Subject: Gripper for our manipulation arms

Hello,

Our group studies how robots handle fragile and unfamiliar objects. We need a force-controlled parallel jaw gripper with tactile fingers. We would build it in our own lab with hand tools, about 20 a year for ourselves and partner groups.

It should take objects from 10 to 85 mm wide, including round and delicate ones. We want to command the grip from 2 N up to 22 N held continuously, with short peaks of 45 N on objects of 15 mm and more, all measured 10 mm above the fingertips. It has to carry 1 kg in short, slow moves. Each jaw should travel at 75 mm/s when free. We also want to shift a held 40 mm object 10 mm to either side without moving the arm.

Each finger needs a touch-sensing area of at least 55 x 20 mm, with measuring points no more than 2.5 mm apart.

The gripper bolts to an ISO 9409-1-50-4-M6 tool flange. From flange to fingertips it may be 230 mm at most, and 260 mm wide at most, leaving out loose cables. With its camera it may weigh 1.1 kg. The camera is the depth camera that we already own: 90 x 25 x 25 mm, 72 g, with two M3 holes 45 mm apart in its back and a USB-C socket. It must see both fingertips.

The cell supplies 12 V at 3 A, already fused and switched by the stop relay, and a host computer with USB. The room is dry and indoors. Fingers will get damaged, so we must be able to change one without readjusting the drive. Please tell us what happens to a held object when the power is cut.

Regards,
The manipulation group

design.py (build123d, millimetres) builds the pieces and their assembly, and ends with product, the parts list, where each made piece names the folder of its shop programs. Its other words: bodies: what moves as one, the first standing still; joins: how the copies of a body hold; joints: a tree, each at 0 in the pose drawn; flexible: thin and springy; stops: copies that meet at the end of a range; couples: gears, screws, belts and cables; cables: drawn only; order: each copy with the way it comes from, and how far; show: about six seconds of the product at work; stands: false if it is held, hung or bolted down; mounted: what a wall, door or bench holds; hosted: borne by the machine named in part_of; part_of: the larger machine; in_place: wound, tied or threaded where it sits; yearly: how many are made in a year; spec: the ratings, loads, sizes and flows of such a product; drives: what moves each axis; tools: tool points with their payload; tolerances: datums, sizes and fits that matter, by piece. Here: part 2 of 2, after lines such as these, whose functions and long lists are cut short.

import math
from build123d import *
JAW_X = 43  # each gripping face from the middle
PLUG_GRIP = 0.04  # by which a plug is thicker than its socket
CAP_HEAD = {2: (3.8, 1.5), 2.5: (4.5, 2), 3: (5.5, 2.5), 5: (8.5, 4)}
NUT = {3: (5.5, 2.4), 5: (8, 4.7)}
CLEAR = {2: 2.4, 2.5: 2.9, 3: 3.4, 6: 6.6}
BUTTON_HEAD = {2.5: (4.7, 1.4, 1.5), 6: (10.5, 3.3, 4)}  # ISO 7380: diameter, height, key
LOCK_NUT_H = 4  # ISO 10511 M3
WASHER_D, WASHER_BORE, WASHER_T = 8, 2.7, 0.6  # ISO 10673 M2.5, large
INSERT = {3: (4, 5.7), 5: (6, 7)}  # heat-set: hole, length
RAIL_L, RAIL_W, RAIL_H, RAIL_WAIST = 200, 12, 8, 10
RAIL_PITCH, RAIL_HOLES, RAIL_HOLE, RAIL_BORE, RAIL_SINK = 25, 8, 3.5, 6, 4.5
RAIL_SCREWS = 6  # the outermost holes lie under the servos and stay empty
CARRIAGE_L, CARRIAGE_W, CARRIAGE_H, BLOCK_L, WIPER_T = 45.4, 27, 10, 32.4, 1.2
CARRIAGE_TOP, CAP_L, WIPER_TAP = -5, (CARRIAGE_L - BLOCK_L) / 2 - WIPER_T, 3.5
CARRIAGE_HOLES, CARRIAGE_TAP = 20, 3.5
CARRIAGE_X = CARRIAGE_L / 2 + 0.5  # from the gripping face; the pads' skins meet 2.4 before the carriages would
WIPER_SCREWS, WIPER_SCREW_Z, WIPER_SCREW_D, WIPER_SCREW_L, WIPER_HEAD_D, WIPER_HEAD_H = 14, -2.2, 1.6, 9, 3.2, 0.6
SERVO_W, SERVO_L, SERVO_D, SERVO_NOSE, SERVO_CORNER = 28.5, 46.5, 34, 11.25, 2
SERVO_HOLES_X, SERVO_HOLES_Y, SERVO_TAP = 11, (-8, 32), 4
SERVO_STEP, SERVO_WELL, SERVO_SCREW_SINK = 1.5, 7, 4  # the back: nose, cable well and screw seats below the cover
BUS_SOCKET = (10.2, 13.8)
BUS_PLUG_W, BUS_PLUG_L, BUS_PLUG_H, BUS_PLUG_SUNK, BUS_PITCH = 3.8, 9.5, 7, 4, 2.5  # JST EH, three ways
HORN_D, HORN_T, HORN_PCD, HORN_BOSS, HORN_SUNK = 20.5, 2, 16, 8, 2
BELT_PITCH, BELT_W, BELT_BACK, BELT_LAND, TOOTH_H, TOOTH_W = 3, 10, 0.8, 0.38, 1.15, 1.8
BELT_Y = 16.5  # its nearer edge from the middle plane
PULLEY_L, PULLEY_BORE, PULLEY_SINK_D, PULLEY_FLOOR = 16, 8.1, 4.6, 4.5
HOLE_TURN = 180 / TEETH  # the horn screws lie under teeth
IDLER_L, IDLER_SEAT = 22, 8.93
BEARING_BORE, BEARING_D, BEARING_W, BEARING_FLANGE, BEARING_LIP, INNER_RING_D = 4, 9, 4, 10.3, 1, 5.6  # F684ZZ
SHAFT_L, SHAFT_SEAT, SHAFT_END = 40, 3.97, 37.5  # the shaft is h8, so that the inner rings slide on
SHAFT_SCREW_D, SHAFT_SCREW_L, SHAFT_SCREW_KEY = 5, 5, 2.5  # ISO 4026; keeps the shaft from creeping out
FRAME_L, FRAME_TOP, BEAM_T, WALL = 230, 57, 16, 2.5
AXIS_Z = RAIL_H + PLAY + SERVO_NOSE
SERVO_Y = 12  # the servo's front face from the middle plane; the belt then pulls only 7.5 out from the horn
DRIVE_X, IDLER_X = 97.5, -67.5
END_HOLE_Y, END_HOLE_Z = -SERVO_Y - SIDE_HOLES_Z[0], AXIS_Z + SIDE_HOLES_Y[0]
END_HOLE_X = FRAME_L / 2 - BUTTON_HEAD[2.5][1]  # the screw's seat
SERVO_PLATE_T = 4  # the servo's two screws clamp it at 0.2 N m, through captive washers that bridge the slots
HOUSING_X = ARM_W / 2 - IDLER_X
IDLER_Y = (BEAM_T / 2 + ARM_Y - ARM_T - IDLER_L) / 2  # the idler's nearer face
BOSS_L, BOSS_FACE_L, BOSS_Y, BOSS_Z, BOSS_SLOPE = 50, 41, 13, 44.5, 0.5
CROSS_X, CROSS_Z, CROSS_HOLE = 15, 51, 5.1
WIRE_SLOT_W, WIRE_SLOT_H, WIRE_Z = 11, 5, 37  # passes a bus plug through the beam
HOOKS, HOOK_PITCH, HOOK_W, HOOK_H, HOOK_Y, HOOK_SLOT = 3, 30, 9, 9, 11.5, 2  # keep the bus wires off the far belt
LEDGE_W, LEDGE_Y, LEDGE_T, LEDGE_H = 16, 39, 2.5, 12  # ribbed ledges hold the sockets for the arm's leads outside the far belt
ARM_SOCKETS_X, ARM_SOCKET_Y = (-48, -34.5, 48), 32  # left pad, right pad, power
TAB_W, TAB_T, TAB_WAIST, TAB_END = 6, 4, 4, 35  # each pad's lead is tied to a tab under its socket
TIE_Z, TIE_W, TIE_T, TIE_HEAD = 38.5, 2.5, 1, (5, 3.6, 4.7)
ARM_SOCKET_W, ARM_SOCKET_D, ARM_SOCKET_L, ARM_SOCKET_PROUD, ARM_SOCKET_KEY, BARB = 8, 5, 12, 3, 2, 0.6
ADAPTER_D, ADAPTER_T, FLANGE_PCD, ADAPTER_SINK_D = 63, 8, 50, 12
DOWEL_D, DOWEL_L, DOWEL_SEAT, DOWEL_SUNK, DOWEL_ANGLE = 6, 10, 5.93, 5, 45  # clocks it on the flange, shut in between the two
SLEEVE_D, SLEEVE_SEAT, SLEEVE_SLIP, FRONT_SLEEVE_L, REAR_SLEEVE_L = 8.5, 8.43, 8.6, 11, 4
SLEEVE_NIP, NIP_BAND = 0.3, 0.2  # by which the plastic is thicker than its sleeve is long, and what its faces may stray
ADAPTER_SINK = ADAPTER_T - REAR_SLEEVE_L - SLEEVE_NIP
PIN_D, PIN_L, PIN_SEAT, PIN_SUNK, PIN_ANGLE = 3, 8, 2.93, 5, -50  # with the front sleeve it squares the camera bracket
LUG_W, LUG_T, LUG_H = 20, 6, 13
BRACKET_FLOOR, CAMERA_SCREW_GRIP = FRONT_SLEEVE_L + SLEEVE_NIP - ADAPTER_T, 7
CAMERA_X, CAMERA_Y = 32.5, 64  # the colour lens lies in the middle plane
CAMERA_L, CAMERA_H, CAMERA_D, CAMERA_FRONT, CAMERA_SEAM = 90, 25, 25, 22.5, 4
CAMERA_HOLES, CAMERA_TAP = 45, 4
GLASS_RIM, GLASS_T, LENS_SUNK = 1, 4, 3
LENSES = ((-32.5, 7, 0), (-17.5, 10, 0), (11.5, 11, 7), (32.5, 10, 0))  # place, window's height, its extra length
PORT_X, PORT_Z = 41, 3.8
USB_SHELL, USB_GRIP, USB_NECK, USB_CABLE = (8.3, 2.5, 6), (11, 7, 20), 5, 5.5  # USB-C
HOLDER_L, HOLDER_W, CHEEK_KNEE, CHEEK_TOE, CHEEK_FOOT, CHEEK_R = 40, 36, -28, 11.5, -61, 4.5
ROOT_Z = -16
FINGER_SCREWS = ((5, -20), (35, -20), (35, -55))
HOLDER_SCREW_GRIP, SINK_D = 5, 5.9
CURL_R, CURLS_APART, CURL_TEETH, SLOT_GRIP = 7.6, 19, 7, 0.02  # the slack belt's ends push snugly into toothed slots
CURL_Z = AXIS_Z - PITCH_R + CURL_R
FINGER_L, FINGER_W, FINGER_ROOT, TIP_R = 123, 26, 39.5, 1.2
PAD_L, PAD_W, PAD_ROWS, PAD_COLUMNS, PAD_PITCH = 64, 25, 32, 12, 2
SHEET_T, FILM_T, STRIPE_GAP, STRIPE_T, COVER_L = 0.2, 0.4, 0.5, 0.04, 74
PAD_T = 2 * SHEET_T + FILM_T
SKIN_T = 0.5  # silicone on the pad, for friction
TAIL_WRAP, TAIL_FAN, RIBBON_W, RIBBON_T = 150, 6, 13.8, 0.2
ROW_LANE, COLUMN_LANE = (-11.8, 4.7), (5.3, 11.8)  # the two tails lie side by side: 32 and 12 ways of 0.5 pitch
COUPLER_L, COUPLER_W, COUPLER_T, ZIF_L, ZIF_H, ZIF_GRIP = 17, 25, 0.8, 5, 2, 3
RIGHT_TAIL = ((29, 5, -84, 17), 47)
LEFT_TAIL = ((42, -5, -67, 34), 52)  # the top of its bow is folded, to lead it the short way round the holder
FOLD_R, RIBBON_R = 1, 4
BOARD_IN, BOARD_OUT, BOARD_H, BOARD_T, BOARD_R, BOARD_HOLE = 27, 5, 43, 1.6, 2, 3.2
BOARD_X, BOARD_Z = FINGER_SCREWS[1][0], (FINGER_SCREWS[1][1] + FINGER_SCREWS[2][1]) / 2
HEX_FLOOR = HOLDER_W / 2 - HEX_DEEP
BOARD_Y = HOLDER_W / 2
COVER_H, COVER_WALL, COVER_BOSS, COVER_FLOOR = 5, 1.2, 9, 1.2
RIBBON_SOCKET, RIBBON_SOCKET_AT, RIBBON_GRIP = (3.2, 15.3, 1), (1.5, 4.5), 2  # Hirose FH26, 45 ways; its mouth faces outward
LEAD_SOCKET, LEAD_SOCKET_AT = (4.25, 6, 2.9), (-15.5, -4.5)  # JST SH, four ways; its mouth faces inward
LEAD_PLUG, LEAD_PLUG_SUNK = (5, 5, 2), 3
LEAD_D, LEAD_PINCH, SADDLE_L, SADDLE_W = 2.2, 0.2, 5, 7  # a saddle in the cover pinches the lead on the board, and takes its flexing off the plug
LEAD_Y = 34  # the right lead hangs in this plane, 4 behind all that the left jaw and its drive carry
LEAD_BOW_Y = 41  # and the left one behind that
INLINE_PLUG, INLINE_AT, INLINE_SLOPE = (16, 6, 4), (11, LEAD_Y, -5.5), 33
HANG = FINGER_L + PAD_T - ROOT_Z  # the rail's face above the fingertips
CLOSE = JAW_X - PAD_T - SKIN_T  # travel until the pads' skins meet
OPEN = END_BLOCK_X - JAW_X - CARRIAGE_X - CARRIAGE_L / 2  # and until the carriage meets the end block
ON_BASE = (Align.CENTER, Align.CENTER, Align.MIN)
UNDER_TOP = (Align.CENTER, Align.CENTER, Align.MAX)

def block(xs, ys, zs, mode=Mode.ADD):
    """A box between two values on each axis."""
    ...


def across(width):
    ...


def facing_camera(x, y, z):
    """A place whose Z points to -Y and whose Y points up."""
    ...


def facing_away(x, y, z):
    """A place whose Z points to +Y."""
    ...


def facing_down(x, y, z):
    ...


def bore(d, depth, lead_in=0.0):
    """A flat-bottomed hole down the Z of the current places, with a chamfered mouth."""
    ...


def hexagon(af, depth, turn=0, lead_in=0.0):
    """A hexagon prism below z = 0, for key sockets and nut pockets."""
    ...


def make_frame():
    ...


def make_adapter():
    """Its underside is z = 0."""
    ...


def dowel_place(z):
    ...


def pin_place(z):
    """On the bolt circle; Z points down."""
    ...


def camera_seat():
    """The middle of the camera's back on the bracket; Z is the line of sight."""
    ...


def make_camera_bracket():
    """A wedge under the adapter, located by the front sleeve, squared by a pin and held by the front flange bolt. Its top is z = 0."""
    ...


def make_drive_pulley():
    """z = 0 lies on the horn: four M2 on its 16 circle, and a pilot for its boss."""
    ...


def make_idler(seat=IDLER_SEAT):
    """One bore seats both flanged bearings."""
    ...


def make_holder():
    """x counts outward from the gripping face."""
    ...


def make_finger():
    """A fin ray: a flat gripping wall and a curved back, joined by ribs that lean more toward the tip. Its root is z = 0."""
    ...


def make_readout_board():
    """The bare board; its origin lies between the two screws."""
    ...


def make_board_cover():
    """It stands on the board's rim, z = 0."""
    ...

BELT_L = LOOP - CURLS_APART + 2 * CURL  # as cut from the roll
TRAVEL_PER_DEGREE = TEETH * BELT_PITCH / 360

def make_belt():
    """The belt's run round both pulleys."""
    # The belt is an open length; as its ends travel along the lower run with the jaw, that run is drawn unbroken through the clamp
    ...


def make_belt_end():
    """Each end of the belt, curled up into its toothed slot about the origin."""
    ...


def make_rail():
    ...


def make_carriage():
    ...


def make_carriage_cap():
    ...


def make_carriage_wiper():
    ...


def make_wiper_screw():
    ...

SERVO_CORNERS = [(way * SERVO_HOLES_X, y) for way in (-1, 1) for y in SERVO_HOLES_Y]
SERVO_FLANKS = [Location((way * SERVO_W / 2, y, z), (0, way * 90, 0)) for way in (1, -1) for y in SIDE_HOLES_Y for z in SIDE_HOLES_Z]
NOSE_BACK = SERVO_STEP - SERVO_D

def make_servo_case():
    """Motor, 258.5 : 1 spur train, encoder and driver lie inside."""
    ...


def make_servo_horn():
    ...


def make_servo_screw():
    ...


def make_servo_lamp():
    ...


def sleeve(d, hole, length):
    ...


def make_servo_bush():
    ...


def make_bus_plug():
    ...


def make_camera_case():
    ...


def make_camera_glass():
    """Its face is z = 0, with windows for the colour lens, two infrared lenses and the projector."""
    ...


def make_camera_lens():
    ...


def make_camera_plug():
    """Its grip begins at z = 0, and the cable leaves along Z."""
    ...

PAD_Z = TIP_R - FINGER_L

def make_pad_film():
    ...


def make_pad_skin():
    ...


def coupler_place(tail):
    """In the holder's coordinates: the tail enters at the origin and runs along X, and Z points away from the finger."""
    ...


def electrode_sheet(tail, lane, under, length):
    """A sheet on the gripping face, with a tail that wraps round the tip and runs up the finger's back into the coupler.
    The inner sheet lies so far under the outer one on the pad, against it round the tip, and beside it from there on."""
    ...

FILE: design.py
def pad_rows(tail):
    """The inner electrode sheet: 32 stripes across."""
    with BuildPart() as sheet:
        add(electrode_sheet(tail, ROW_LANE, SHEET_T + FILM_T, PAD_L))
        with Locations([(-SHEET_T, 0, PAD_Z + k * PAD_PITCH) for k in range(1, PAD_ROWS)]):
            Box(2 * STRIPE_T, PAD_W, STRIPE_GAP, mode=Mode.SUBTRACT)
    return sheet.part


def pad_columns(tail):
    """The outer electrode sheet: 12 stripes along."""
    # The stripes face the film and show through the sheet; they are drawn as lines on its outside
    with BuildPart() as sheet:
        add(electrode_sheet(tail, COLUMN_LANE, 0, COVER_L))
        with Locations((-PAD_T, 0, PAD_Z)):
            with GridLocations(1, PAD_PITCH, 1, PAD_COLUMNS - 1):
                Box(2 * STRIPE_T, STRIPE_GAP, PAD_L, align=ON_BASE, mode=Mode.SUBTRACT)
    return sheet.part


def make_right_pad_rows():
    return pad_rows(RIGHT_TAIL)


def make_left_pad_rows():
    return pad_rows(LEFT_TAIL)


def make_right_pad_columns():
    return pad_columns(RIGHT_TAIL)


def make_left_pad_columns():
    return pad_columns(LEFT_TAIL)


def make_coupler_board():
    with BuildPart() as board:
        block((0, COUPLER_L), across(COUPLER_W), (-ZIF_H / 4 - COUPLER_T, -ZIF_H / 4))
    return board.part


def flat_socket(lanes, thickness):
    with BuildPart() as socket:
        block((0, ZIF_L), across(COUPLER_W), (-ZIF_H / 4, ZIF_H * 3 / 4))
        for lane in lanes:
            block((0, ZIF_GRIP), [-y for y in lane], across(thickness), Mode.SUBTRACT)
    return socket.part


def make_coupler_socket():
    """A slot for each tail. Their copper faces opposite ways, so the contacts lie on both sides."""
    return flat_socket((ROW_LANE, COLUMN_LANE), SHEET_T)


def make_coupler_outlet():
    return flat_socket((across(RIBBON_W),), RIBBON_T)


def ribbon(tail, far):
    """A flat cable in the holder's coordinates: it rises from the coupler, is folded at 45 degrees toward the far side, and turns inward under the board's cover."""
    place, fold_x, half = coupler_place(tail), tail[1], RIBBON_W / 2
    fold = Vector(fold_x - FOLD_R, place.position.Y, BOARD_Z - far * RIBBON_SOCKET_AT[1])
    level = far * (BOARD_Y + BOARD_T + RIBBON_SOCKET[2] / 2)
    socket_x = BOARD_X + RIBBON_SOCKET_AT[0] + RIBBON_SOCKET[0] / 2 - RIBBON_GRIP
    with BuildPart() as strip:
        with BuildSketch(Plane.XZ.offset(-fold.Y)):
            with BuildLine():
                held = Line(*[(p.X, p.Z) for p in ((place * Pos(COUPLER_L + s, 0, 0)).position for s in (-ZIF_GRIP, 1))])
                upright = Line((fold_x, fold.Z - half), (fold_x, fold.Z + half))
                Spline(held @ 1, upright @ 0, tangents=(held % 1, upright % 0))
            trace(line_width=RIBBON_T)
        extrude(amount=half, both=True)
        with BuildSketch(Plane.XY.offset(fold.Z)):
            with BuildLine():
                FilletPolyline((fold.X - FOLD_R, fold.Y - far * half), (fold.X - FOLD_R, level), (socket_x, level), radius=RIBBON_R)
            trace(line_width=RIBBON_T)
        extrude(amount=half, both=True)
        split(bisect_by=Plane(fold, z_dir=(0, far, -1)))
        with BuildSketch(Plane(fold, x_dir=(far, 0, 0), z_dir=(0, far, 1))):
            Circle(FOLD_R + RIBBON_T / 2)
            Circle(FOLD_R - RIBBON_T / 2, mode=Mode.SUBTRACT)
            Rectangle(4 * FOLD_R, 2 * FOLD_R, align=(Align.CENTER, Align.MIN), mode=Mode.SUBTRACT)
        extrude(amount=half * math.sqrt(2), both=True)
    return strip.part


def make_right_ribbon():
    return ribbon(RIGHT_TAIL, 1)


def make_left_ribbon():
    return ribbon(LEFT_TAIL, -1)


# ---------------------------------------------------------------- plugs and sockets

def make_ribbon_socket():
    length, _, height = RIBBON_SOCKET
    with BuildPart() as socket:
        Box(*RIBBON_SOCKET, align=ON_BASE)
        with Locations((length / 2, 0, height / 2)):
            Box(2 * RIBBON_GRIP, RIBBON_W, RIBBON_T, mode=Mode.SUBTRACT)
    return socket.part


def make_lead_socket():
    length, _, height = LEAD_SOCKET
    with BuildPart() as socket:
        Box(*LEAD_SOCKET, align=ON_BASE)
        with Locations((-length / 2, 0, height / 2)):
            Box(2 * LEAD_PLUG_SUNK, *(size - PLUG_GRIP for size in LEAD_PLUG[1:]), mode=Mode.SUBTRACT)
    return socket.part


def make_lead_plug():
    with BuildPart() as plug:
        Box(*LEAD_PLUG)
    return plug.part


def make_inline_plug():
    length, width, height = INLINE_PLUG
    with BuildPart() as plug:
        Box(length, width, height)
        chamfer(plug.edges().filter_by(Axis.X), 0.4)
        with Locations((0, -width / 2, 0)):  # latch window
            Box(3, 1, height / 2, mode=Mode.SUBTRACT)
    return plug.part


def arm_socket(key):
    """A panel socket that snaps into a ledge from below, with its keyway at x = key; the ledge's top is z = 0."""
    with BuildPart() as socket:
        with Locations((0, 0, ARM_SOCKET_PROUD)):
            Box(ARM_SOCKET_W, ARM_SOCKET_D, ARM_SOCKET_L, align=UNDER_TOP)
        with Locations((0, 0, -LEDGE_T)):
            Box(ARM_SOCKET_W + 2, ARM_SOCKET_D, 1, align=UNDER_TOP)
        with BuildSketch(Plane.XZ):
            Trapezoid(ARM_SOCKET_W + 2 * BARB, 2, 73, align=(Align.CENTER, Align.MIN))
        extrude(amount=1.5, both=True)
        with Locations((0, 0, ARM_SOCKET_PROUD)):
            Box(ARM_SOCKET_W - 1.6, ARM_SOCKET_D - 2, 6, align=UNDER_TOP, mode=Mode.SUBTRACT)
            block((key - 1, key + 1), (0, ARM_SOCKET_D / 2), (-3, 0), Mode.SUBTRACT)
    return socket.part


def make_usb_socket():
    return arm_socket(0)


def make_power_inlet():
    """Keyed apart, so that the 12 V lead fits nowhere else."""
    return arm_socket(ARM_SOCKET_KEY)


# ---------------------------------------------------------------- standard parts

def make_cap_screw(d, length):
    head, key = CAP_HEAD[d]
    with BuildPart() as screw:
        Cylinder(head / 2, d, align=ON_BASE)
        Cylinder(d / 2, length, align=UNDER_TOP)
        ends = screw.edges().filter_by(GeomType.CIRCLE).sort_by(Axis.Z)
        chamfer([ends[0], ends[-1]], d / 10)
        with Locations((0, 0, d)):
            add(hexagon(key, d * 0.55), mode=Mode.SUBTRACT)
    return screw.part


def make_button_screw(d, length):
    head, height, key = BUTTON_HEAD[d]
    crown, rim = (0.6 * key, height), (head / 2, 0.15 * height)
    with BuildPart() as screw:
        with BuildSketch(Plane.XZ):
            with BuildLine():
                Polyline(crown, (0, height), (0, -length), (d / 2, -length), (d / 2, 0), (head / 2, 0), rim)
                RadiusArc(rim, crown, -0.52 * head)
            make_face()
        revolve(axis=Axis.Z)
        with Locations((0, 0, height)):
            add(hexagon(key, 0.35 * d), mode=Mode.SUBTRACT)
    return screw.part


def make_nut(d):
    af, height = NUT[d]
    with BuildPart() as nut:
        Cylinder(af * 0.58, height, align=ON_BASE)
        chamfer(nut.edges().filter_by(GeomType.CIRCLE), af * 0.07)
        with Locations((0, 0, height)):
            add(hexagon(af, height), mode=Mode.INTERSECT)
        Hole(d / 2)
    return nut.part


def make_dowel(d, length):
    with BuildPart() as pin:
        Cylinder(d / 2, length, align=ON_BASE)
        chamfer(pin.edges().filter_by(GeomType.CIRCLE), d / 10)
    return pin.part


def make_lock_nut():
    af, height = NUT[3]
    with BuildPart() as nut:
        add(make_nut(3))
        with Locations((0, 0, height)):
            Cylinder(af / 2 - 0.15, LOCK_NUT_H - height, align=ON_BASE)
        chamfer(nut.edges().group_by(Axis.Z)[-1], 0.4)
        Hole(1.5)
    return nut.part


def make_cable_tie():
    """Drawn shut round a tab's waist, at the origin, and the lead on its -Y side."""
    with BuildPart() as tie:
        with BuildSketch():
            with Locations((0, -LEAD_D / 2)):
                RectangleRounded(TAB_WAIST + 2 * TIE_T, TAB_T + LEAD_D + 2 * TIE_T, TIE_T)
                Rectangle(TAB_WAIST, TAB_T + LEAD_D, mode=Mode.SUBTRACT)
        extrude(amount=TIE_W / 2, both=True)
        with Locations((0, (TAB_T + TIE_HEAD[1]) / 2, 0)):
            Box(*TIE_HEAD)
    return tie.part


def make_set_screw():
    with BuildPart() as screw:
        Cylinder(SHAFT_SCREW_D / 2, SHAFT_SCREW_L, align=UNDER_TOP)
        chamfer(screw.edges().sort_by(Axis.Z)[0], 0.6)
        add(hexagon(SHAFT_SCREW_KEY, 2), mode=Mode.SUBTRACT)
    return screw.part


def make_insert(d):
    hole, length = INSERT[d]
    with BuildPart() as insert:
        Cylinder(hole / 2, length, align=UNDER_TOP)
        Hole(d / 2)
    return insert.part


def make_flange_sleeve(length):
    with BuildPart() as limiter:
        add(sleeve(SLEEVE_D, CLEAR[6], length))
        chamfer(limiter.edges().filter_by(GeomType.CIRCLE).group_by(SortBy.RADIUS)[-1], 0.1)
    return limiter.part


def make_servo_washer():
    return sleeve(WASHER_D, WASHER_BORE, WASHER_T)


def make_inner_ring():
    return sleeve(INNER_RING_D, BEARING_BORE, BEARING_W)


def make_outer_ring():
    """With its balls and shields; the flange is at z = 0."""
    with BuildPart() as ring:
        Cylinder(BEARING_D / 2, BEARING_W, align=ON_BASE)
        Cylinder(BEARING_FLANGE / 2, BEARING_LIP, align=ON_BASE)
        Hole(INNER_RING_D / 2 + 0.03)
        with Locations(facing_down(0, 0, 0), (0, 0, BEARING_W)):
            bore(BEARING_D - 1.2, 0.3)
    return ring.part


# ---------------------------------------------------------------- places

BASE = Pos(0, 0, HANG)
SIDES = (BASE, BASE * Rot(0, 0, 180))  # right, left
JAWS = [side * Pos(JAW_X, 0, 0) for side in SIDES]
CARRIAGES = [jaw * Pos(CARRIAGE_X, 0, 0) for jaw in JAWS]
CARRIAGE_ENDS = [carriage * Rot(0, 0, turn) for carriage in CARRIAGES for turn in (0, 180)]
FINGERS = [jaw * Pos(0, 0, ROOT_Z) for jaw in JAWS]
COUPLERS = [jaw * coupler_place(tail) for jaw, tail in zip(JAWS, (RIGHT_TAIL, LEFT_TAIL))]
SERVOS = [side * facing_camera(DRIVE_X, -SERVO_Y, AXIS_Z) for side in SIDES]
SERVO_LOCKS = [servo * Pos(way * SERVO_HOLES_X, SERVO_HOLES_Y[1], SERVO_PLATE_T) for servo in SERVOS for way in (1, -1)]
PULLEYS = [servo * Pos(0, 0, HORN_T) for servo in SERVOS]
IDLERS = [side * facing_camera(IDLER_X, -IDLER_Y, AXIS_Z) for side in SIDES]
BELT_ENDS = [jaw * facing_camera(HOLDER_L / 2 + x, -BELT_Y - BELT_W / 2, CURL_Z) * Rot(0, turn, 0) for jaw in JAWS for x, turn in zip(across(CURLS_APART), (0, 180))]
BEARINGS = [idler * end for idler in IDLERS for end in (Pos(0, 0, -BEARING_LIP), facing_down(0, 0, IDLER_L + BEARING_LIP))]
BUS_PLUGS = [SERVOS[k] * facing_down(way * BUS_SOCKET[0], BUS_SOCKET[1], SERVO_WELL + BUS_PLUG_SUNK - SERVO_D) for k, way in ((0, -1), (1, -1), (0, 1))]
TOP = BASE * Pos(0, 0, FRAME_TOP)
CAMERA = TOP * camera_seat()
CAMERA_PLUG = CAMERA * Location((PORT_X, 0, PORT_Z), (0, 90, 90))
BOARDS = [BASE * facing_away(way * (JAW_X + BOARD_X), BOARD_Y, BOARD_Z) * Rot(0, 0, 90 - 90 * way) for way in (1, -1)]
LEAD_SOCKETS = [board * Pos(*LEAD_SOCKET_AT, BOARD_T) for board in BOARDS]
LEAD_PLUGS = [socket * Pos(LEAD_PLUG_SUNK - (LEAD_SOCKET[0] + LEAD_PLUG[0]) / 2, 0, LEAD_SOCKET[2] / 2) for socket in LEAD_SOCKETS]
LEAD_EXITS = [board * Pos(-BOARD_IN, LEAD_SOCKET_AT[1], BOARD_T + (LEAD_D - LEAD_PINCH) / 2) for board in BOARDS]
ARM_SOCKETS = [TOP * Pos(x, ARM_SOCKET_Y, 0) for x in ARM_SOCKETS_X]
TIES = [BASE * Pos(x, LEDGE_Y - TAB_T / 2, TIE_Z) for x in ARM_SOCKETS_X[:2]]
INLINE = BASE * Location(INLINE_AT, (0, INLINE_SLOPE, 0))
EYES = [[(way * (JAW_X + x), z) for x, z in FINGER_SCREWS] for way in (1, -1)]
ROOT_EYES = [eyes[0] for eyes in EYES]
BOARD_EYES = [eye for eyes in EYES for eye in eyes[1:]]

# ---------------------------------------------------------------- product

SERVO = "smart servo Dynamixel XL430-W250, 12 V, 1.5 N m, with 12-bit encoder and driver"
GUIDE = "profile rail miniature 12, 200 long, with two long carriages MGN12H, 3.72 kN"
DEPTH_CAMERA = "depth camera RealSense D435, USB-C, 5 V 3.5 W"
BELT = f"timing belt round-tooth 3 mm, {BELT_W} wide, open, {BELT_L:.0f} long"
BEARING = "flanged ball bearing F684ZZ, 4 x 9 x 4"
PAD = "piezoresistive tactile array 32 x 12, 64 x 25, with flexible tail"
COUPLER = "flat cable coupler, each socket with a locking clip: 32 + 12 ways of 0.5 pitch, contacts on both sides, to 45 ways of 0.3 pitch"
RIBBON = "flat flexible cable, 45 ways, 0.3 pitch"
GREY, PALE, BLACK, WHITE = "#b4b2bb plastic", "#cfced3 plastic", "#35343a plastic", "#eceaee plastic"
AMBER = "#8a5a14 plastic"
UP, DOWN, FRONT, REAR, RIGHT, LEFT = [0, 0, 1], [0, 0, -1], [0, -1, 0], [0, 1, 0], [1, 0, 0], [-1, 0, 0]


def point(x, y, z):
    return [x, y, z + HANG]


def spot(place, x=0, y=0, z=0):
    return list((place * Pos(x, y, z)).position)


def copies(name, count, side=0):
    """The names of one side's copies, where each side has count."""
    return [f"{name}-{side * count + k + 1}" for k in range(count)]


def tapped(d, pitch, places, top, depth):
    return [{"male": False, "d": d, "pitch": pitch, "from": [x, y, top], "to": [x, y, top + depth]} for x, y in places]


def carriage_parts(k):
    return copies("Carriage", 1, k) + copies("Carriage cap", 2, k) + copies("Carriage wiper", 2, k) + copies("Wiper screw", 4, k)


def servo_parts(k):
    return [f"{name}-{k + 1}" for name in ("Servo case", "Servo horn", "Servo lamp", "Servo bush")] + copies("Servo case screw", 4, k)


def pad_parts(k):
    return [f"{HANDS[k]} pad rows-1", f"Pad film-{k + 1}", f"{HANDS[k]} pad columns-1"]


def coupler_parts(k):
    return [f"Coupler {name}-{k + 1}" for name in ("board", "socket", "outlet")]


def jaw_parts(k):
    single = ("Finger holder", "Finger", "Pad skin", "Finger screw", "Finger nut", "Readout board", "Board cover", "Ribbon socket", "Lead socket", "Lead plug")
    several = (("Belt end", 2), ("Holder screw", 4), ("Long finger screw", 2), ("Board nut", 2))
    return (carriage_parts(k) + pad_parts(k) + coupler_parts(k) + [f"{HANDS[k]} ribbon-1"] + [f"{name}-{k + 1}" for name in single]
            + [copy for name, count in several for copy in copies(name, count, k)] + (["Inline plug-1"], [])[k])


HANDS = ("Right", "Left")
JAW, PULLEY, IDLER = ([f"{hand.lower()} {what}" for hand in HANDS] for what in ("jaw", "pulley", "idler"))
SOCKETS = copies("USB socket", 2) + ["Power inlet-1"]
OUTWARD, BELT_SIDE, SERVO_SIDE = (RIGHT, LEFT), (FRONT, REAR), (REAR, FRONT)


def put(names, way, travel, **more):
    return {"put": names if isinstance(names, list) else [names], "from": way, "travel": travel, **more}


def drive_steps(k):
    n = k + 1
    return [
        put(servo_parts(k), SERVO_SIDE[k], 45),
        put(f"Tension screw-{n}", OUTWARD[k], 10),
        *[step for j in (2 * k + 1, 2 * k + 2) for step in (
            {"group": f"servo lock {j}", "steps": [{"put": [f"Servo screw-{j}"]}, put(f"Servo washer-{j}", SERVO_SIDE[k], 10)]},
            put(f"@servo lock {j}", BELT_SIDE[k], 12))],  # run in until the washers just touch, and tightened once the tension is set
        put(f"Drive pulley-{n}", BELT_SIDE[k], 20),
        put(copies("Pulley screw", 4, k), BELT_SIDE[k], 28),
        {"group": IDLER[k], "steps": [{"put": [f"Idler-{n}"]}] + [
            put([f"Bearing outer ring-{2 * k + j}", f"Bearing inner ring-{2 * k + j}"], way, 10) for j, way in ((1, SERVO_SIDE[k]), (2, BELT_SIDE[k]))]},
        put(f"@{IDLER[k]}", OUTWARD[k], 28),
        put(f"Idler shaft-{n}", SERVO_SIDE[k], 50),
        put(f"Shaft screw-{n}", SERVO_SIDE[k], 10),
    ]


def jaw_steps(k):
    n = k + 1
    return [
        put(f"Finger holder-{n}", BELT_SIDE[k], 45),
        put(copies("Holder screw", 4, k), DOWN, 60),
        {"put": [f"Belt-{n}"] + copies("Belt end", 2, k), "in_place": "threaded"},
        put(f"Finger-{n}", DOWN, 50),
        put(f"Finger nut-{n}", REAR, 10),
        put(f"Finger screw-{n}", FRONT, 45),
        put(pad_parts(k), DOWN, 80),
        put(f"Pad skin-{n}", OUTWARD[1 - k], 20),
        put(coupler_parts(k), list(COUPLERS[k].x_axis.direction), 5),
        {"group": f"board {n}", "steps": [
            {"put": [f"Readout board-{n}"]}, put([f"Ribbon socket-{n}", f"Lead socket-{n}"], REAR, 6), put(f"Lead plug-{n}", OUTWARD[1 - k], 6)]},
        put(f"@board {n}", REAR, 12),
        {"put": [f"{HANDS[k]} ribbon-1"], "in_place": "threaded"},
        put(f"Board cover-{n}", REAR, 12),
        put(copies("Board nut", 2, k), REAR, 10),
        put(copies("Long finger screw", 2, k), FRONT, 50),
    ]


def bus_link(way):
    """One wire from the left servo, behind the idler arm, through the beam and along its far side to the right servo."""
    z = WIRE_Z + way * 1.4
    return [["frame", spot(BUS_PLUGS[1], 0, -way * BUS_PITCH, BUS_PLUG_H - 1), FRONT],
            ["frame", point(-HOUSING_X, -29, z), RIGHT], ["frame", point(IDLER_X, -16, z), REAR], ["frame", point(IDLER_X, 6, z), REAR],
            ["frame", point(IDLER_X + 8, HOOK_Y, z), RIGHT], ["frame", point(-IDLER_X - 14, HOOK_Y, z), RIGHT], ["frame", point(-IDLER_X, 22, z), [1, 2, 0]],
            ["frame", point(HOUSING_X, 29, z), RIGHT], ["frame", spot(BUS_PLUGS[0], 0, -way * BUS_PITCH, BUS_PLUG_H - 1), FRONT]]


def bus_feed(way):
    """One wire from the power inlet, round the far idler arm, to the right servo's second socket."""
    return [["frame", spot(ARM_SOCKETS[2], way * 2, 0, ARM_SOCKET_PROUD - ARM_SOCKET_L), DOWN],
            ["frame", point(ARM_SOCKETS_X[2] + way * 2, 39, 39), REAR], ["frame", point(-IDLER_X, 47 - way * 1.5, 37 + way), RIGHT],
            ["frame", point(DRIVE_X, 42 - way * 1.5, 34 + way * 2), [2, -1, 0]], ["frame", spot(BUS_PLUGS[2], 0, -way * BUS_PITCH, BUS_PLUG_H - 1), FRONT]]


def out_of_cover(k):
    """A pad's lead from its plug through the cover's saddle."""
    inward = OUTWARD[1 - k]
    return [[JAW[k], spot(LEAD_PLUGS[k], -LEAD_PLUG[0] / 2), inward], [JAW[k], spot(LEAD_EXITS[k]), inward]]


def into_socket(k, x=0, y=0):
    """A lead or wire through its tie and into the socket above it."""
    tied = [["frame", spot(TIES[k], x, y - (TAB_T + LEAD_D) / 2, z), UP] for z in (TAB_END - TIE_Z - 1, TIE_W / 2)]
    return tied + [["frame", spot(ARM_SOCKETS[k], 2 * x, 2 * y + 1, ARM_SOCKET_PROUD - ARM_SOCKET_L), UP]]


def limiter(length):
    grams = round(math.pi / 4 * (SLEEVE_D ** 2 - CLEAR[6] ** 2) * length * 7.85e-3, 1)
    return {"bought": f"compression limiter M6 x {length}, plain steel sleeve, outside {SLEEVE_D}", "material": "steel", "finish": "zinc steel", "grams": grams}


ALONG_INLINE = list(-INLINE.x_axis.direction)

product = {
    "name": "Force-controlled parallel jaw gripper with tactile fingers",
    "yearly": 20,
    "part_of": "Franka robot arm",
    "stands": False,
    "mounted": ["Adapter-1", "Front flange bolt-1", "Rear flange bolt-1"],
    "pieces": {
        "Frame": {"folder": "frame", "material": "PETG", "finish": GREY},
        "Adapter": {"folder": "adapter", "material": "PA12", "finish": PALE},
        "Camera bracket": {"folder": "camera_bracket", "material": "PETG", "finish": GREY},
        "Drive pulley": {"folder": "drive_pulley", "material": "PETG", "finish": WHITE},
        "Idler": {"folder": "idler", "material": "PETG", "finish": WHITE},
        "Finger holder": {"folder": "finger_holder", "material": "PETG", "finish": BLACK},
        "Finger": {"folder": "finger", "material": "resin", "finish": "#f56a0c plastic"},
        "Board cover": {"folder": "board_cover", "material": "PETG", "finish": BLACK},
        "Readout board": {"folder": "readout_board", "material": "FR4", "finish": "black"},
        "Servo case": {"bought": SERVO, "material": "PA6-GF30", "finish": "#3b3c44 plastic", "grams": 50,
                       "threads": tapped(2.5, 0.45, SERVO_CORNERS, 0, -SERVO_TAP)
                       + [{"male": False, "d": 2.5, "pitch": 0.45, "from": spot(at), "to": spot(at, z=-SERVO_TAP)} for at in SERVO_FLANKS]},
        "Servo horn": {"bought": SERVO, "material": "PA6-GF30", "finish": "#3b3c44 plastic", "grams": 3,
                       "threads": tapped(2, 0.4, [tuple(p.position)[:2] for p in PolarLocations(HORN_PCD / 2, 8)], HORN_T, -HORN_T - HORN_SUNK)},
        "Servo case screw": {"bought": SERVO, "material": "steel", "finish": "zinc steel", "grams": 0.9},
        "Servo lamp": {"bought": SERVO, "material": "PC", "finish": "#d6d4e4 plastic", "grams": 0.1},
        "Servo bush": {"bought": SERVO, "material": "brass", "finish": "brass", "grams": 0.2},
        "Rail": {"bought": GUIDE, "material": "bearing steel", "finish": "ground steel", "grams": 130},
        "Carriage": {"bought": GUIDE, "material": "bearing steel", "finish": "ground steel", "grams": 50,
                     "threads": tapped(3, 0.5, [(x, y) for x in across(CARRIAGE_HOLES) for y in across(CARRIAGE_HOLES)], CARRIAGE_TOP, CARRIAGE_TAP)
                     + [{"male": False, "d": WIPER_SCREW_D, "pitch": 0.35, "from": [x, y, WIPER_SCREW_Z], "to": [x - math.copysign(WIPER_TAP, x), y, WIPER_SCREW_Z]}
                        for x in across(BLOCK_L) for y in across(WIPER_SCREWS)]},
        "Carriage cap": {"bought": GUIDE, "material": "acetal (POM)", "finish": "#1f5a40 plastic", "grams": 1.5},
        "Carriage wiper": {"bought": GUIDE, "material": "steel, with a rubber lip", "finish": "#a8262c plastic", "grams": 0.4},
        "Wiper screw": {"bought": GUIDE, "material": "steel", "finish": "zinc steel", "grams": 0.15,
                        "threads": [{"male": True, "d": WIPER_SCREW_D, "pitch": 0.35, "from": [0, 0, 0], "to": [0, 0, -WIPER_SCREW_L]}]},
        "Belt": {"bought": BELT, "material": "rubber", "finish": "black rubber", "grams": 9, "flexible": True},
        # A belt and its two ends are one length, drawn as three so that the ends can travel
        "Belt end": {"bought": BELT, "material": "rubber", "finish": "black rubber", "grams": 0.4, "flexible": True},
        "Bearing outer ring": {"bought": BEARING, "material": "bearing steel", "finish": "ground steel", "grams": 0.8},
        "Bearing inner ring": {"bought": BEARING, "material": "bearing steel", "finish": "ground steel", "grams": 0.3},
        "Camera case": {"bought": DEPTH_CAMERA, "material": "aluminium", "finish": "#d3d3d8 paint", "grams": 64,
                        "threads": tapped(3, 0.5, [(x, 0) for x in across(CAMERA_HOLES)], 0, CAMERA_TAP)},
        "Camera glass": {"bought": DEPTH_CAMERA, "material": "glass", "finish": "#15151a plastic", "grams": 7},
        "Camera lens": {"bought": DEPTH_CAMERA, "material": "glass", "finish": "#70747e plastic", "grams": 0.2},
        "Camera plug": {"bought": "USB-C plug, moulded on a 5.5 mm USB 3 cable, 3 A", "material": "PVC", "finish": "#45454a plastic", "grams": 4},
        **{f"{hand} pad {stripes}": {"bought": PAD, "material": "polyimide film with copper", "finish": AMBER, "grams": 1, "flexible": True}
           for hand in HANDS for stripes in ("rows", "columns")},
        "Pad film": {"bought": PAD, "material": "carbon-filled polyethylene film", "finish": "black plastic", "grams": 0.7, "flexible": True},
        "Pad skin": {"bought": f"silicone rubber sheet, self-adhesive, {SKIN_T} thick, cut to {PAD_L} x {PAD_W}", "material": "silicone rubber", "finish": "black rubber",
                     "grams": 0.9, "flexible": True},
        "Coupler board": {"bought": COUPLER, "material": "FR4", "finish": "#4a4036 plastic", "grams": 0.7},
        "Coupler socket": {"bought": COUPLER, "material": "PBT", "finish": WHITE, "grams": 0.4},
        "Coupler outlet": {"bought": COUPLER, "material": "PBT", "finish": WHITE, "grams": 0.4},
        "Right ribbon": {"bought": RIBBON, "material": "PET film with copper", "finish": "#d8ccc0 plastic", "grams": 0.3, "flexible": True},
        "Left ribbon": {"bought": RIBBON, "material": "PET film with copper", "finish": "#d8ccc0 plastic", "grams": 0.3, "flexible": True},
        "Ribbon socket": {"bought": "flat cable connector with locking clip, Hirose FH26-45S", "material": "PBT", "finish": WHITE, "grams": 0.1},
        "Lead socket": {"bought": "connector JST SH SM04B, 4 ways, 1 A", "material": "PA6", "finish": WHITE, "grams": 0.1},
        "Lead plug": {"bought": "plug JST SH, 4 ways, 1 A", "material": "PBT", "finish": WHITE, "grams": 0.1},
        "Bus plug": {"bought": "plug JST EH, 3 ways, 3 A", "material": "PA6", "finish": WHITE, "grams": 0.3},
        "Inline plug": {"bought": "inline connector pair, 4 ways, 1 A", "material": "PA6", "finish": WHITE, "grams": 0.6},
        "USB socket": {"bought": "snap-in panel connector, 4 ways, keyed, for USB data and 5 V", "material": "PA6", "finish": "black plastic", "grams": 0.8},
        "Power inlet": {"bought": "snap-in panel connector, 3 ways, keyed, for 12 V 3 A and the servo bus", "material": "PA6", "finish": "black plastic", "grams": 0.8},
        "Cable tie": {"bought": "cable tie 2.5 x 100, nylon, 80 N", "material": "PA6", "finish": "black plastic", "grams": 0.3, "flexible": True},
        "Front flange sleeve": limiter(FRONT_SLEEVE_L),

        "Rear flange sleeve": limiter(REAR_SLEEVE_L),
        # Screws and bolts that don't end in a lock nut are bought with a nylon locking patch (DIN 267-28)
        "Shaft screw": {"bought": "ISO4026 M5x5", "finish": "blackened steel"},
        "Shaft insert": {"bought": "INSERT M5x7"},
        "Idler shaft": {"bought": "ISO2338 4x40"},
        "Flange dowel": {"bought": "ISO2338 6x10"},
        "Bracket pin": {"bought": "ISO2338 3x8"},
        "Front flange bolt": {"bought": "ISO7380 M6x18", "finish": "blackened steel", "hosted": True},
        "Rear flange bolt": {"bought": "ISO7380 M6x10", "finish": "blackened steel", "hosted": True},
        "Cross bolt": {"bought": "ISO4762 M5x16"},
        "Cross nut": {"bought": "ISO4032 M5"},
        "Camera screw": {"bought": "ISO4762 M3x10", "finish": "blackened steel"},
        "Rail insert": {"bought": "INSERT M3x5.7"},
        "Rail screw": {"bought": "ISO4762 M3x8", "finish": "blackened steel"},
        "Servo screw": {"bought": "ISO4762 M2.5x8"},
        "Servo washer": {"bought": f"large washer ISO 10673 M2.5, {WASHER_D} x {WASHER_T}, captive on its screw", "material": "steel", "finish": "blackened steel", "grams": 0.2},
        "Tension screw": {"bought": "ISO7380 M2.5x5", "finish": "blackened steel"},
        "Pulley screw": {"bought": "ISO4762 M2x8"},
        "Holder screw": {"bought": "ISO4762 M3x8", "finish": "blackened steel"},
        "Finger screw": {"bought": "ISO4762 M3x35", "finish": "blackened steel"},
        "Long finger screw": {"bought": "ISO4762 M3x40", "finish": "blackened steel"},
        "Finger nut": {"bought": "ISO10511 M3"},
        "Board nut": {"bought": "ISO10511 M3"},
    },
    "bodies": {
        "frame": ["Frame-1"],
        **{JAW[k]: jaw_parts(k) for k in (0, 1)},
        **{PULLEY[k]: [f"Servo horn-{k + 1}", f"Drive pulley-{k + 1}"] + copies("Pulley screw", 4, k) for k in (0, 1)},
        **{IDLER[k]: [f"Idler-{k + 1}"] + copies("Bearing outer ring", 2, k) for k in (0, 1)},
    },
    "joins": [
        *[[copy, "Adapter-1", "press"] for copy in ("Flange dowel-1", "Bracket pin-1", "Front flange sleeve-1", "Rear flange sleeve-1")],
        *[[nut, "Frame-1", "press"] for nut in copies("Cross nut", 2)],
        *[[tie, "Frame-1", "tie"] for tie in copies("Cable tie", 2)],
        ["Camera plug-1", "Camera case-1", "press"],
        *[[insert, "Frame-1", "press"] for insert in copies("Rail insert", RAIL_SCREWS) + copies("Shaft insert", 2)],
        *[[socket, "Frame-1", "snap"] for socket in SOCKETS],
        *[[f"Bus plug-{n}", f"Servo case-{servo}", "press"] for n, servo in ((1, 1), (2, 2), (3, 1))],
        *[[ring, f"Idler-{k + 1}", "press"] for k in (0, 1) for ring in copies("Bearing outer ring", 2, k)],
        *[[end, f"Finger holder-{k + 1}", "press"] for k in (0, 1) for end in copies("Belt end", 2, k)],
        *[join for n, hand in enumerate(HANDS, 1) for join in (
            [f"Idler shaft-{n}", "Frame-1", "press"],
            [f"{hand} pad rows-1", f"Finger-{n}", "glue"],
            [f"Pad skin-{n}", f"{hand} pad columns-1", "glue"],
            [f"Coupler socket-{n}", f"{hand} pad rows-1", "clamp"],
            [f"Coupler socket-{n}", f"{hand} pad columns-1", "clamp"],
            [f"Coupler outlet-{n}", f"{hand} ribbon-1", "clamp"],
            [f"Ribbon socket-{n}", f"{hand} ribbon-1", "clamp"],
            [f"Ribbon socket-{n}", f"Readout board-{n}", "solder"],
            [f"Lead socket-{n}", f"Readout board-{n}", "solder"],
            [f"Lead plug-{n}", f"Lead socket-{n}", "press"])],
    ],
    # A jaw's range is the controller's and ends in the middle; nothing links the jaws, and one could run on while the other stands open
    "joints": [joint for k in (0, 1) for joint in (
        {"name": JAW[k], "type": "slide", "on": "frame", "moves": JAW[k], "at": spot(CARRIAGES[k]), "axis": OUTWARD[1 - k], "range": [-OPEN, CLOSE]},
        {"name": PULLEY[k], "type": "hinge", "on": "frame", "moves": PULLEY[k], "at": spot(PULLEYS[k]), "axis": BELT_SIDE[k]},
        {"name": IDLER[k], "type": "hinge", "on": "frame", "moves": IDLER[k], "at": spot(IDLERS[k], z=IDLER_L / 2), "axis": BELT_SIDE[k]})],
    "stops": [{"joint": JAW[k], "at": -OPEN, "between": [f"Carriage wiper-{2 * k + 1}", "Frame-1"]} for k in (0, 1)],
    "couples": [couple for k in (0, 1) for couple in (
        {"follows": PULLEY[k], "drive": JAW[k], "ratio": -1 / TRAVEL_PER_DEGREE, "between": [f"Drive pulley-{k + 1}", f"Finger holder-{k + 1}"], "belt": f"Belt-{k + 1}"},
        {"follows": IDLER[k], "drive": PULLEY[k], "between": [f"Idler-{k + 1}", f"Drive pulley-{k + 1}"], "belt": f"Belt-{k + 1}"})],
    "drives": [{"joint": JAW[k], "by": [f"Servo case-{k + 1}", f"Servo horn-{k + 1}"], "rated": 22, "peak": 45, "speed": 85, "brake": False} for k in (0, 1)],
    "tools": [{"on": f"Finger-{k + 1}", "at": spot(FINGERS[k], z=10 - FINGER_L), "payload_kg": 0.5} for k in (0, 1)],
    # Rail 12 V, 3 A: the cell's supply, fuse and stop relay, all outside the gripper -> power inlet -> right servo -> left servo, in wires of 0.4 mm2.
    #   Each servo holds its own driver, encoder and thermometer and draws 1.4 A at stall; the third wire is their half-duplex bus. There are no brakes.
    # Rail 5 V, 0.1 A each: the host's USB -> a USB socket -> a readout board -> its 3.3 V regulator -> ribbon, coupler and tail -> pad.
    # Rail 5 V, 0.7 A: the host's USB 3 -> camera plug.
    "cables": [
        *[{"d": 1.3, "finish": "black rubber", "through": route(way)} for route in (bus_link, bus_feed) for way in (-1, 0, 1)],
        # The right pad's lead; its inline plug hangs on it and travels with the jaw, and the wires beyond take the stroke
        {"d": LEAD_D, "finish": "#2c2a22 plastic", "through": out_of_cover(0) + [
            ["right jaw", point(JAW_X - 8, LEAD_Y - 4, -24), [-1, 0.5, 0.7]], ["right jaw", spot(INLINE, INLINE_PLUG[0] / 2), ALONG_INLINE]]},
        # Both pads' leads hang free from jaw to tie, and reach the 90 that a jaw can be pushed while the other stands open:
        # the right one's wires are 75 long and need 65, the left lead is 150 long and needs 135
        *[{"d": 0.9, "finish": colour, "through": [
            ["right jaw", spot(INLINE, -INLINE_PLUG[0] / 2, 3 * y, x), ALONG_INLINE],
            ["frame", point(-38 + x, LEAD_BOW_Y + 4 + 2 * y, 19 + x), [-1, -0.3, 0.5]]] + into_socket(1, x, y)}
          for (x, y), colour in zip(((x, y) for x in across(1) for y in across(1)), ("#3858b0 plastic", "#3a8a58 plastic", "#c8c050 plastic", "#6878c8 plastic"))],
        {"d": LEAD_D, "finish": "#2c2a22 plastic", "through": out_of_cover(1) + [
            ["left jaw", spot(LEAD_EXITS[1], -7.5, 0, 7.5), [0, 1, 0.2]], ["left jaw", point(-JAW_X - 12, LEAD_BOW_Y - 2, -30), [-1, 0.2, 1.3]],
            ["frame", point(-73, LEAD_BOW_Y, 4), [-1, 0, 1.3]], ["frame", point(-86, LEAD_BOW_Y, 23), UP], ["frame", point(-76, LEAD_BOW_Y, 33), RIGHT],
            ["frame", point(-58, LEAD_BOW_Y - 4, 24), [1, -0.3, 0]]] + into_socket(0)},
        # The camera's own cable, as far as the arm, along which it is tied
        {"d": USB_CABLE, "finish": "#45454a plastic", "through": [
            ["frame", spot(CAMERA_PLUG, z=USB_GRIP[2] + USB_NECK), RIGHT], ["frame", point(129, -63, 61), [1, 0, 1]]]},
    ],
    "order": [
        {"group": "hand", "steps": [
            {"put": ["Frame-1"]},
            put(copies("Rail insert", RAIL_SCREWS), DOWN, 15),
            *[put(f"Shaft insert-{k + 1}", SERVO_SIDE[k], 10) for k in (0, 1)],
            put(copies("Cross nut", 2), FRONT, 10),
            put(SOCKETS, DOWN, 12),
            put(["Rail-1"] + carriage_parts(0) + carriage_parts(1), DOWN, 15),
            put(copies("Rail screw", RAIL_SCREWS)[1:-1], DOWN, 20),
            put(copies("Rail screw", RAIL_SCREWS)[::RAIL_SCREWS - 1], DOWN, 20,
                aside={copy: [way * CLOSE, 0, 0] for k, way in enumerate((-1, 1)) for copy in carriage_parts(k)}),
            *drive_steps(0), *drive_steps(1), *jaw_steps(0), *jaw_steps(1),
            put(["Bus plug-1", "Bus plug-3"], REAR, 12),
            put("Bus plug-2", FRONT, 12),
            put("Inline plug-1", REAR, 10),
            {"put": copies("Cable tie", 2), "in_place": "tied"}]},
        {"group": "eye", "steps": [
            {"put": ["Camera bracket-1"]},
            put(["Camera case-1", "Camera glass-1"] + copies("Camera lens", len(LENSES)), list(CAMERA.z_axis.direction), 15),
            put(copies("Camera screw", 2), list(-CAMERA.z_axis.direction), 25),
            put("Camera plug-1", RIGHT, 12)]},
        {"put": ["Adapter-1"]},
        put(["Flange dowel-1", "Front flange sleeve-1", "Rear flange sleeve-1"], UP, 15),
        put("Bracket pin-1", DOWN, 10),
        put("Rear flange bolt-1", DOWN, 20),
        put("@eye", DOWN, 20),
        put("Front flange bolt-1", DOWN, 25),
        put("@hand", DOWN, 50),
        put(copies("Cross bolt", 2), REAR, 30),
    ],
    "show": [
        {"move": {jaw: -OPEN for jaw in JAW}, "seconds": 0.6},
        {"move": {jaw: CLOSE for jaw in JAW}, "seconds": 1.6},
        {"move": {jaw: JAW_X - 14 for jaw in JAW}, "seconds": 0.6},
        {"move": {JAW[0]: JAW_X - 26, JAW[1]: JAW_X - 2}, "seconds": 0.7},
        {"move": {JAW[0]: JAW_X - 2, JAW[1]: JAW_X - 26}, "seconds": 1.1},
        {"move": {jaw: 0 for jaw in JAW}, "seconds": 1.4},
    ],
    # The faces that set the squeeze under the flange bolts
    "tolerances": {
        "Adapter": {"datums": [[0, 0, ADAPTER_T]], "features": [
            {"at": [0, -BOSS_Y, 0], "place": NIP_BAND}, {"at": [(SLEEVE_D + ADAPTER_SINK_D) / 4, FLANGE_PCD / 2, ADAPTER_SINK], "place": NIP_BAND}]},
        "Camera bracket": {"datums": [[CAMERA_X, -FLANGE_PCD / 2, 0]], "features": [
            {"at": [(SLEEVE_D + ADAPTER_SINK_D) / 4, -FLANGE_PCD / 2, -BRACKET_FLOOR], "place": NIP_BAND}]},
    },
    "spec": {
        "grams": 830,
        "volts": 12,
        "mates": [["Adapter-1", "PCD 50"]],
        "loads": [{"on": f"Finger-{k + 1}", "newtons": 45, "way": OUTWARD[k], "at": spot(FINGERS[k], z=10 - FINGER_L)} for k in (0, 1)],
    },
}

if __name__ == "__main__":
    servo_case, servo_horn, servo_screw, servo_lamp, servo_bush = make_servo_case(), make_servo_horn(), make_servo_screw(), make_servo_lamp(), make_servo_bush()
    carriage, carriage_cap, carriage_wiper, wiper_screw = make_carriage(), make_carriage_cap(), make_carriage_wiper(), make_wiper_screw()
    pulley, idler, belt, belt_end, holder, finger = make_drive_pulley(), make_idler(), make_belt(), make_belt_end(), make_holder(), make_finger()
    inner_ring, outer_ring, shaft = make_inner_ring(), make_outer_ring(), make_dowel(BEARING_BORE, SHAFT_L)
    pad_film, pad_skin, coupler_board, coupler_socket = make_pad_film(), make_pad_skin(), make_coupler_board(), make_coupler_socket()
    board, ribbon_socket, lead_socket, lead_plug = make_readout_board(), make_ribbon_socket(), make_lead_socket(), make_lead_plug()
    lens, bus_plug, usb_socket, m3_insert, m5_insert = make_camera_lens(), make_bus_plug(), make_usb_socket(), make_insert(3), make_insert(5)
    cover, coupler_outlet, tie, set_screw, tension_screw = make_board_cover(), make_coupler_outlet(), make_cable_tie(), make_set_screw(), make_button_screw(2.5, 5)
    m2x8, m2_5x8, m3x8, m3x10, washer = make_cap_screw(2, 8), make_cap_screw(2.5, 8), make_cap_screw(3, 8), make_cap_screw(3, 10), make_servo_washer()
    m3x35, m3x40, m5x16, lock_nut, m5_nut = make_cap_screw(3, 35), make_cap_screw(3, 40), make_cap_screw(5, 16), make_lock_nut(), make_nut(5)
    rail_screws = GridLocations(RAIL_PITCH, 1, RAIL_SCREWS, 1).locations
    carriage_holes = GridLocations(CARRIAGE_HOLES, CARRIAGE_HOLES, 2, 2).locations
    horn_holes = PolarLocations(HORN_PCD / 2, 4, HOLE_TURN).locations
    assembly = Compound(children=[
        BASE * make_frame(),  # Frame-1
        TOP * make_adapter(),  # Adapter-1
        TOP * dowel_place(ADAPTER_T - DOWEL_SUNK) * make_dowel(DOWEL_D, DOWEL_L),  # Flange dowel-1
        TOP * facing_down(0, -FLANGE_PCD / 2, -BRACKET_FLOOR) * make_button_screw(6, 18),  # Front flange bolt-1
        TOP * facing_down(0, FLANGE_PCD / 2, ADAPTER_SINK) * make_button_screw(6, 10),  # Rear flange bolt-1
        *[BASE * facing_away(way * CROSS_X, LUG_T / 2, CROSS_Z) * m5x16 for way in (1, -1)],  # Cross bolt
        *[BASE * facing_camera(way * CROSS_X, -BEAM_T / 2, CROSS_Z) * m5_nut for way in (1, -1)],  # Cross nut
        TOP * Pos(0, -FLANGE_PCD / 2, -BRACKET_FLOOR) * make_flange_sleeve(FRONT_SLEEVE_L),  # Front flange sleeve-1
        TOP * Pos(0, FLANGE_PCD / 2, ADAPTER_SINK) * make_flange_sleeve(REAR_SLEEVE_L),  # Rear flange sleeve-1
        TOP * pin_place(PIN_SUNK) * make_dowel(PIN_D, PIN_L),  # Bracket pin-1
        TOP * make_camera_bracket(),  # Camera bracket-1
        CAMERA * make_camera_case(),  # Camera case-1
        CAMERA * Pos(0, 0, CAMERA_D) * make_camera_glass(),  # Camera glass-1
        *[CAMERA * Pos(x, 0, CAMERA_D - LENS_SUNK) * lens for x, _, _ in LENSES],  # Camera lens
        *[CAMERA * facing_down(way * CAMERA_HOLES / 2, 0, -CAMERA_SCREW_GRIP) * m3x10 for way in (1, -1)],  # Camera screw
        CAMERA_PLUG * make_camera_plug(),  # Camera plug-1
        BASE * make_rail(),  # Rail-1
        *[BASE * at * facing_down(0, 0, RAIL_H) * m3_insert for at in rail_screws],  # Rail insert
        *[BASE * at * facing_down(0, 0, RAIL_SINK) * m3x8 for at in rail_screws],  # Rail screw
        *[at * carriage for at in CARRIAGES],  # Carriage
        *[at * Pos((BLOCK_L + CAP_L) / 2, 0, 0) * carriage_cap for at in CARRIAGE_ENDS],  # Carriage cap
        *[at * Pos((CARRIAGE_L - WIPER_T) / 2, 0, 0) * carriage_wiper for at in CARRIAGE_ENDS],  # Carriage wiper
        *[at * Location((CARRIAGE_L / 2, y, WIPER_SCREW_Z), (0, 90, 0)) * wiper_screw for at in CARRIAGE_ENDS for y in across(WIPER_SCREWS)],  # Wiper screw
        *[at * servo_case for at in SERVOS],  # Servo case
        *[at * Location((0, 0, -HORN_T), (0, 0, HOLE_TURN)) * servo_horn for at in PULLEYS],  # Servo horn
        *[at * facing_down(x, y, SERVO_SCREW_SINK - SERVO_D) * servo_screw for at in SERVOS for x, y in SERVO_CORNERS],  # Servo case screw
        *[at * Pos(0, -SERVO_NOSE, NOSE_BACK) * servo_lamp for at in SERVOS],  # Servo lamp
        *[at * Pos(0, 0, NOSE_BACK) * servo_bush for at in SERVOS],  # Servo bush
        *[at * Pos(0, 0, WASHER_T) * m2_5x8 for at in SERVO_LOCKS],  # Servo screw
        *[at * washer for at in SERVO_LOCKS],  # Servo washer
        *[side * Location((END_HOLE_X, END_HOLE_Y, END_HOLE_Z), (0, 90, 0)) * tension_screw for side in SIDES],  # Tension screw
        *[at * bus_plug for at in BUS_PLUGS],  # Bus plug
        *[at * pulley for at in PULLEYS],  # Drive pulley
        *[at * hole * Pos(0, 0, PULLEY_FLOOR) * m2x8 for at in PULLEYS for hole in horn_holes],  # Pulley screw
        *[at * idler for at in IDLERS],  # Idler
        *[at * outer_ring for at in BEARINGS],  # Bearing outer ring
        *[at * inner_ring for at in BEARINGS],  # Bearing inner ring
        *[side * facing_away(IDLER_X, -SHAFT_END, AXIS_Z) * shaft for side in SIDES],  # Idler shaft
        *[side * facing_away(IDLER_X, BEAM_T / 2, AXIS_Z) * m5_insert for side in SIDES],  # Shaft insert
        *[side * facing_away(IDLER_X, SHAFT_L - SHAFT_END + SHAFT_SCREW_L, AXIS_Z) * set_screw for side in SIDES],  # Shaft screw
        *[side * belt for side in SIDES],  # Belt
        *[at * belt_end for at in BELT_ENDS],  # Belt end
        *[at * holder for at in JAWS],  # Finger holder
        *[at * hole * facing_down(0, 0, CARRIAGE_TOP - HOLDER_SCREW_GRIP) * m3x8 for at in CARRIAGES for hole in carriage_holes],  # Holder screw
        *[at * finger for at in FINGERS],  # Finger
        *[BASE * facing_camera(x, -HEX_FLOOR, z) * m3x35 for x, z in ROOT_EYES],  # Finger screw
        *[BASE * facing_away(x, HEX_FLOOR, z) * Rot(0, 0, 30) * lock_nut for x, z in ROOT_EYES],  # Finger nut
        *[BASE * facing_camera(x, -HEX_FLOOR, z) * m3x40 for x, z in BOARD_EYES],  # Long finger screw
        FINGERS[0] * make_right_pad_rows(),  # Right pad rows-1
        FINGERS[1] * make_left_pad_rows(),  # Left pad rows-1
        *[at * pad_film for at in FINGERS],  # Pad film
        FINGERS[0] * make_right_pad_columns(),  # Right pad columns-1
        FINGERS[1] * make_left_pad_columns(),  # Left pad columns-1
        *[at * pad_skin for at in FINGERS],  # Pad skin
        *[at * coupler_board for at in COUPLERS],  # Coupler board
        *[at * coupler_socket for at in COUPLERS],  # Coupler socket
        *[at * Location((COUPLER_L, 0, 0), (0, 0, 180)) * coupler_outlet for at in COUPLERS],  # Coupler outlet
        JAWS[0] * make_right_ribbon(),  # Right ribbon-1
        JAWS[1] * make_left_ribbon(),  # Left ribbon-1
        *[at * board for at in BOARDS],  # Readout board
        *[at * Pos(0, 0, BOARD_T) * cover for at in BOARDS],  # Board cover
        *[BASE * facing_away(x, BOARD_Y + BOARD_T + COVER_FLOOR, z) * lock_nut for x, z in BOARD_EYES],  # Board nut
        *[at * Pos(*RIBBON_SOCKET_AT, BOARD_T) * ribbon_socket for at in BOARDS],  # Ribbon socket
        *[at * lead_socket for at in LEAD_SOCKETS],  # Lead socket
        *[at * lead_plug for at in LEAD_PLUGS],  # Lead plug
        INLINE * make_inline_plug(),  # Inline plug-1
        *[at * usb_socket for at in ARM_SOCKETS[:2]],  # USB socket
        ARM_SOCKETS[2] * make_power_inlet(),  # Power inlet-1
        *[at * tie for at in TIES],  # Cable tie
    ])
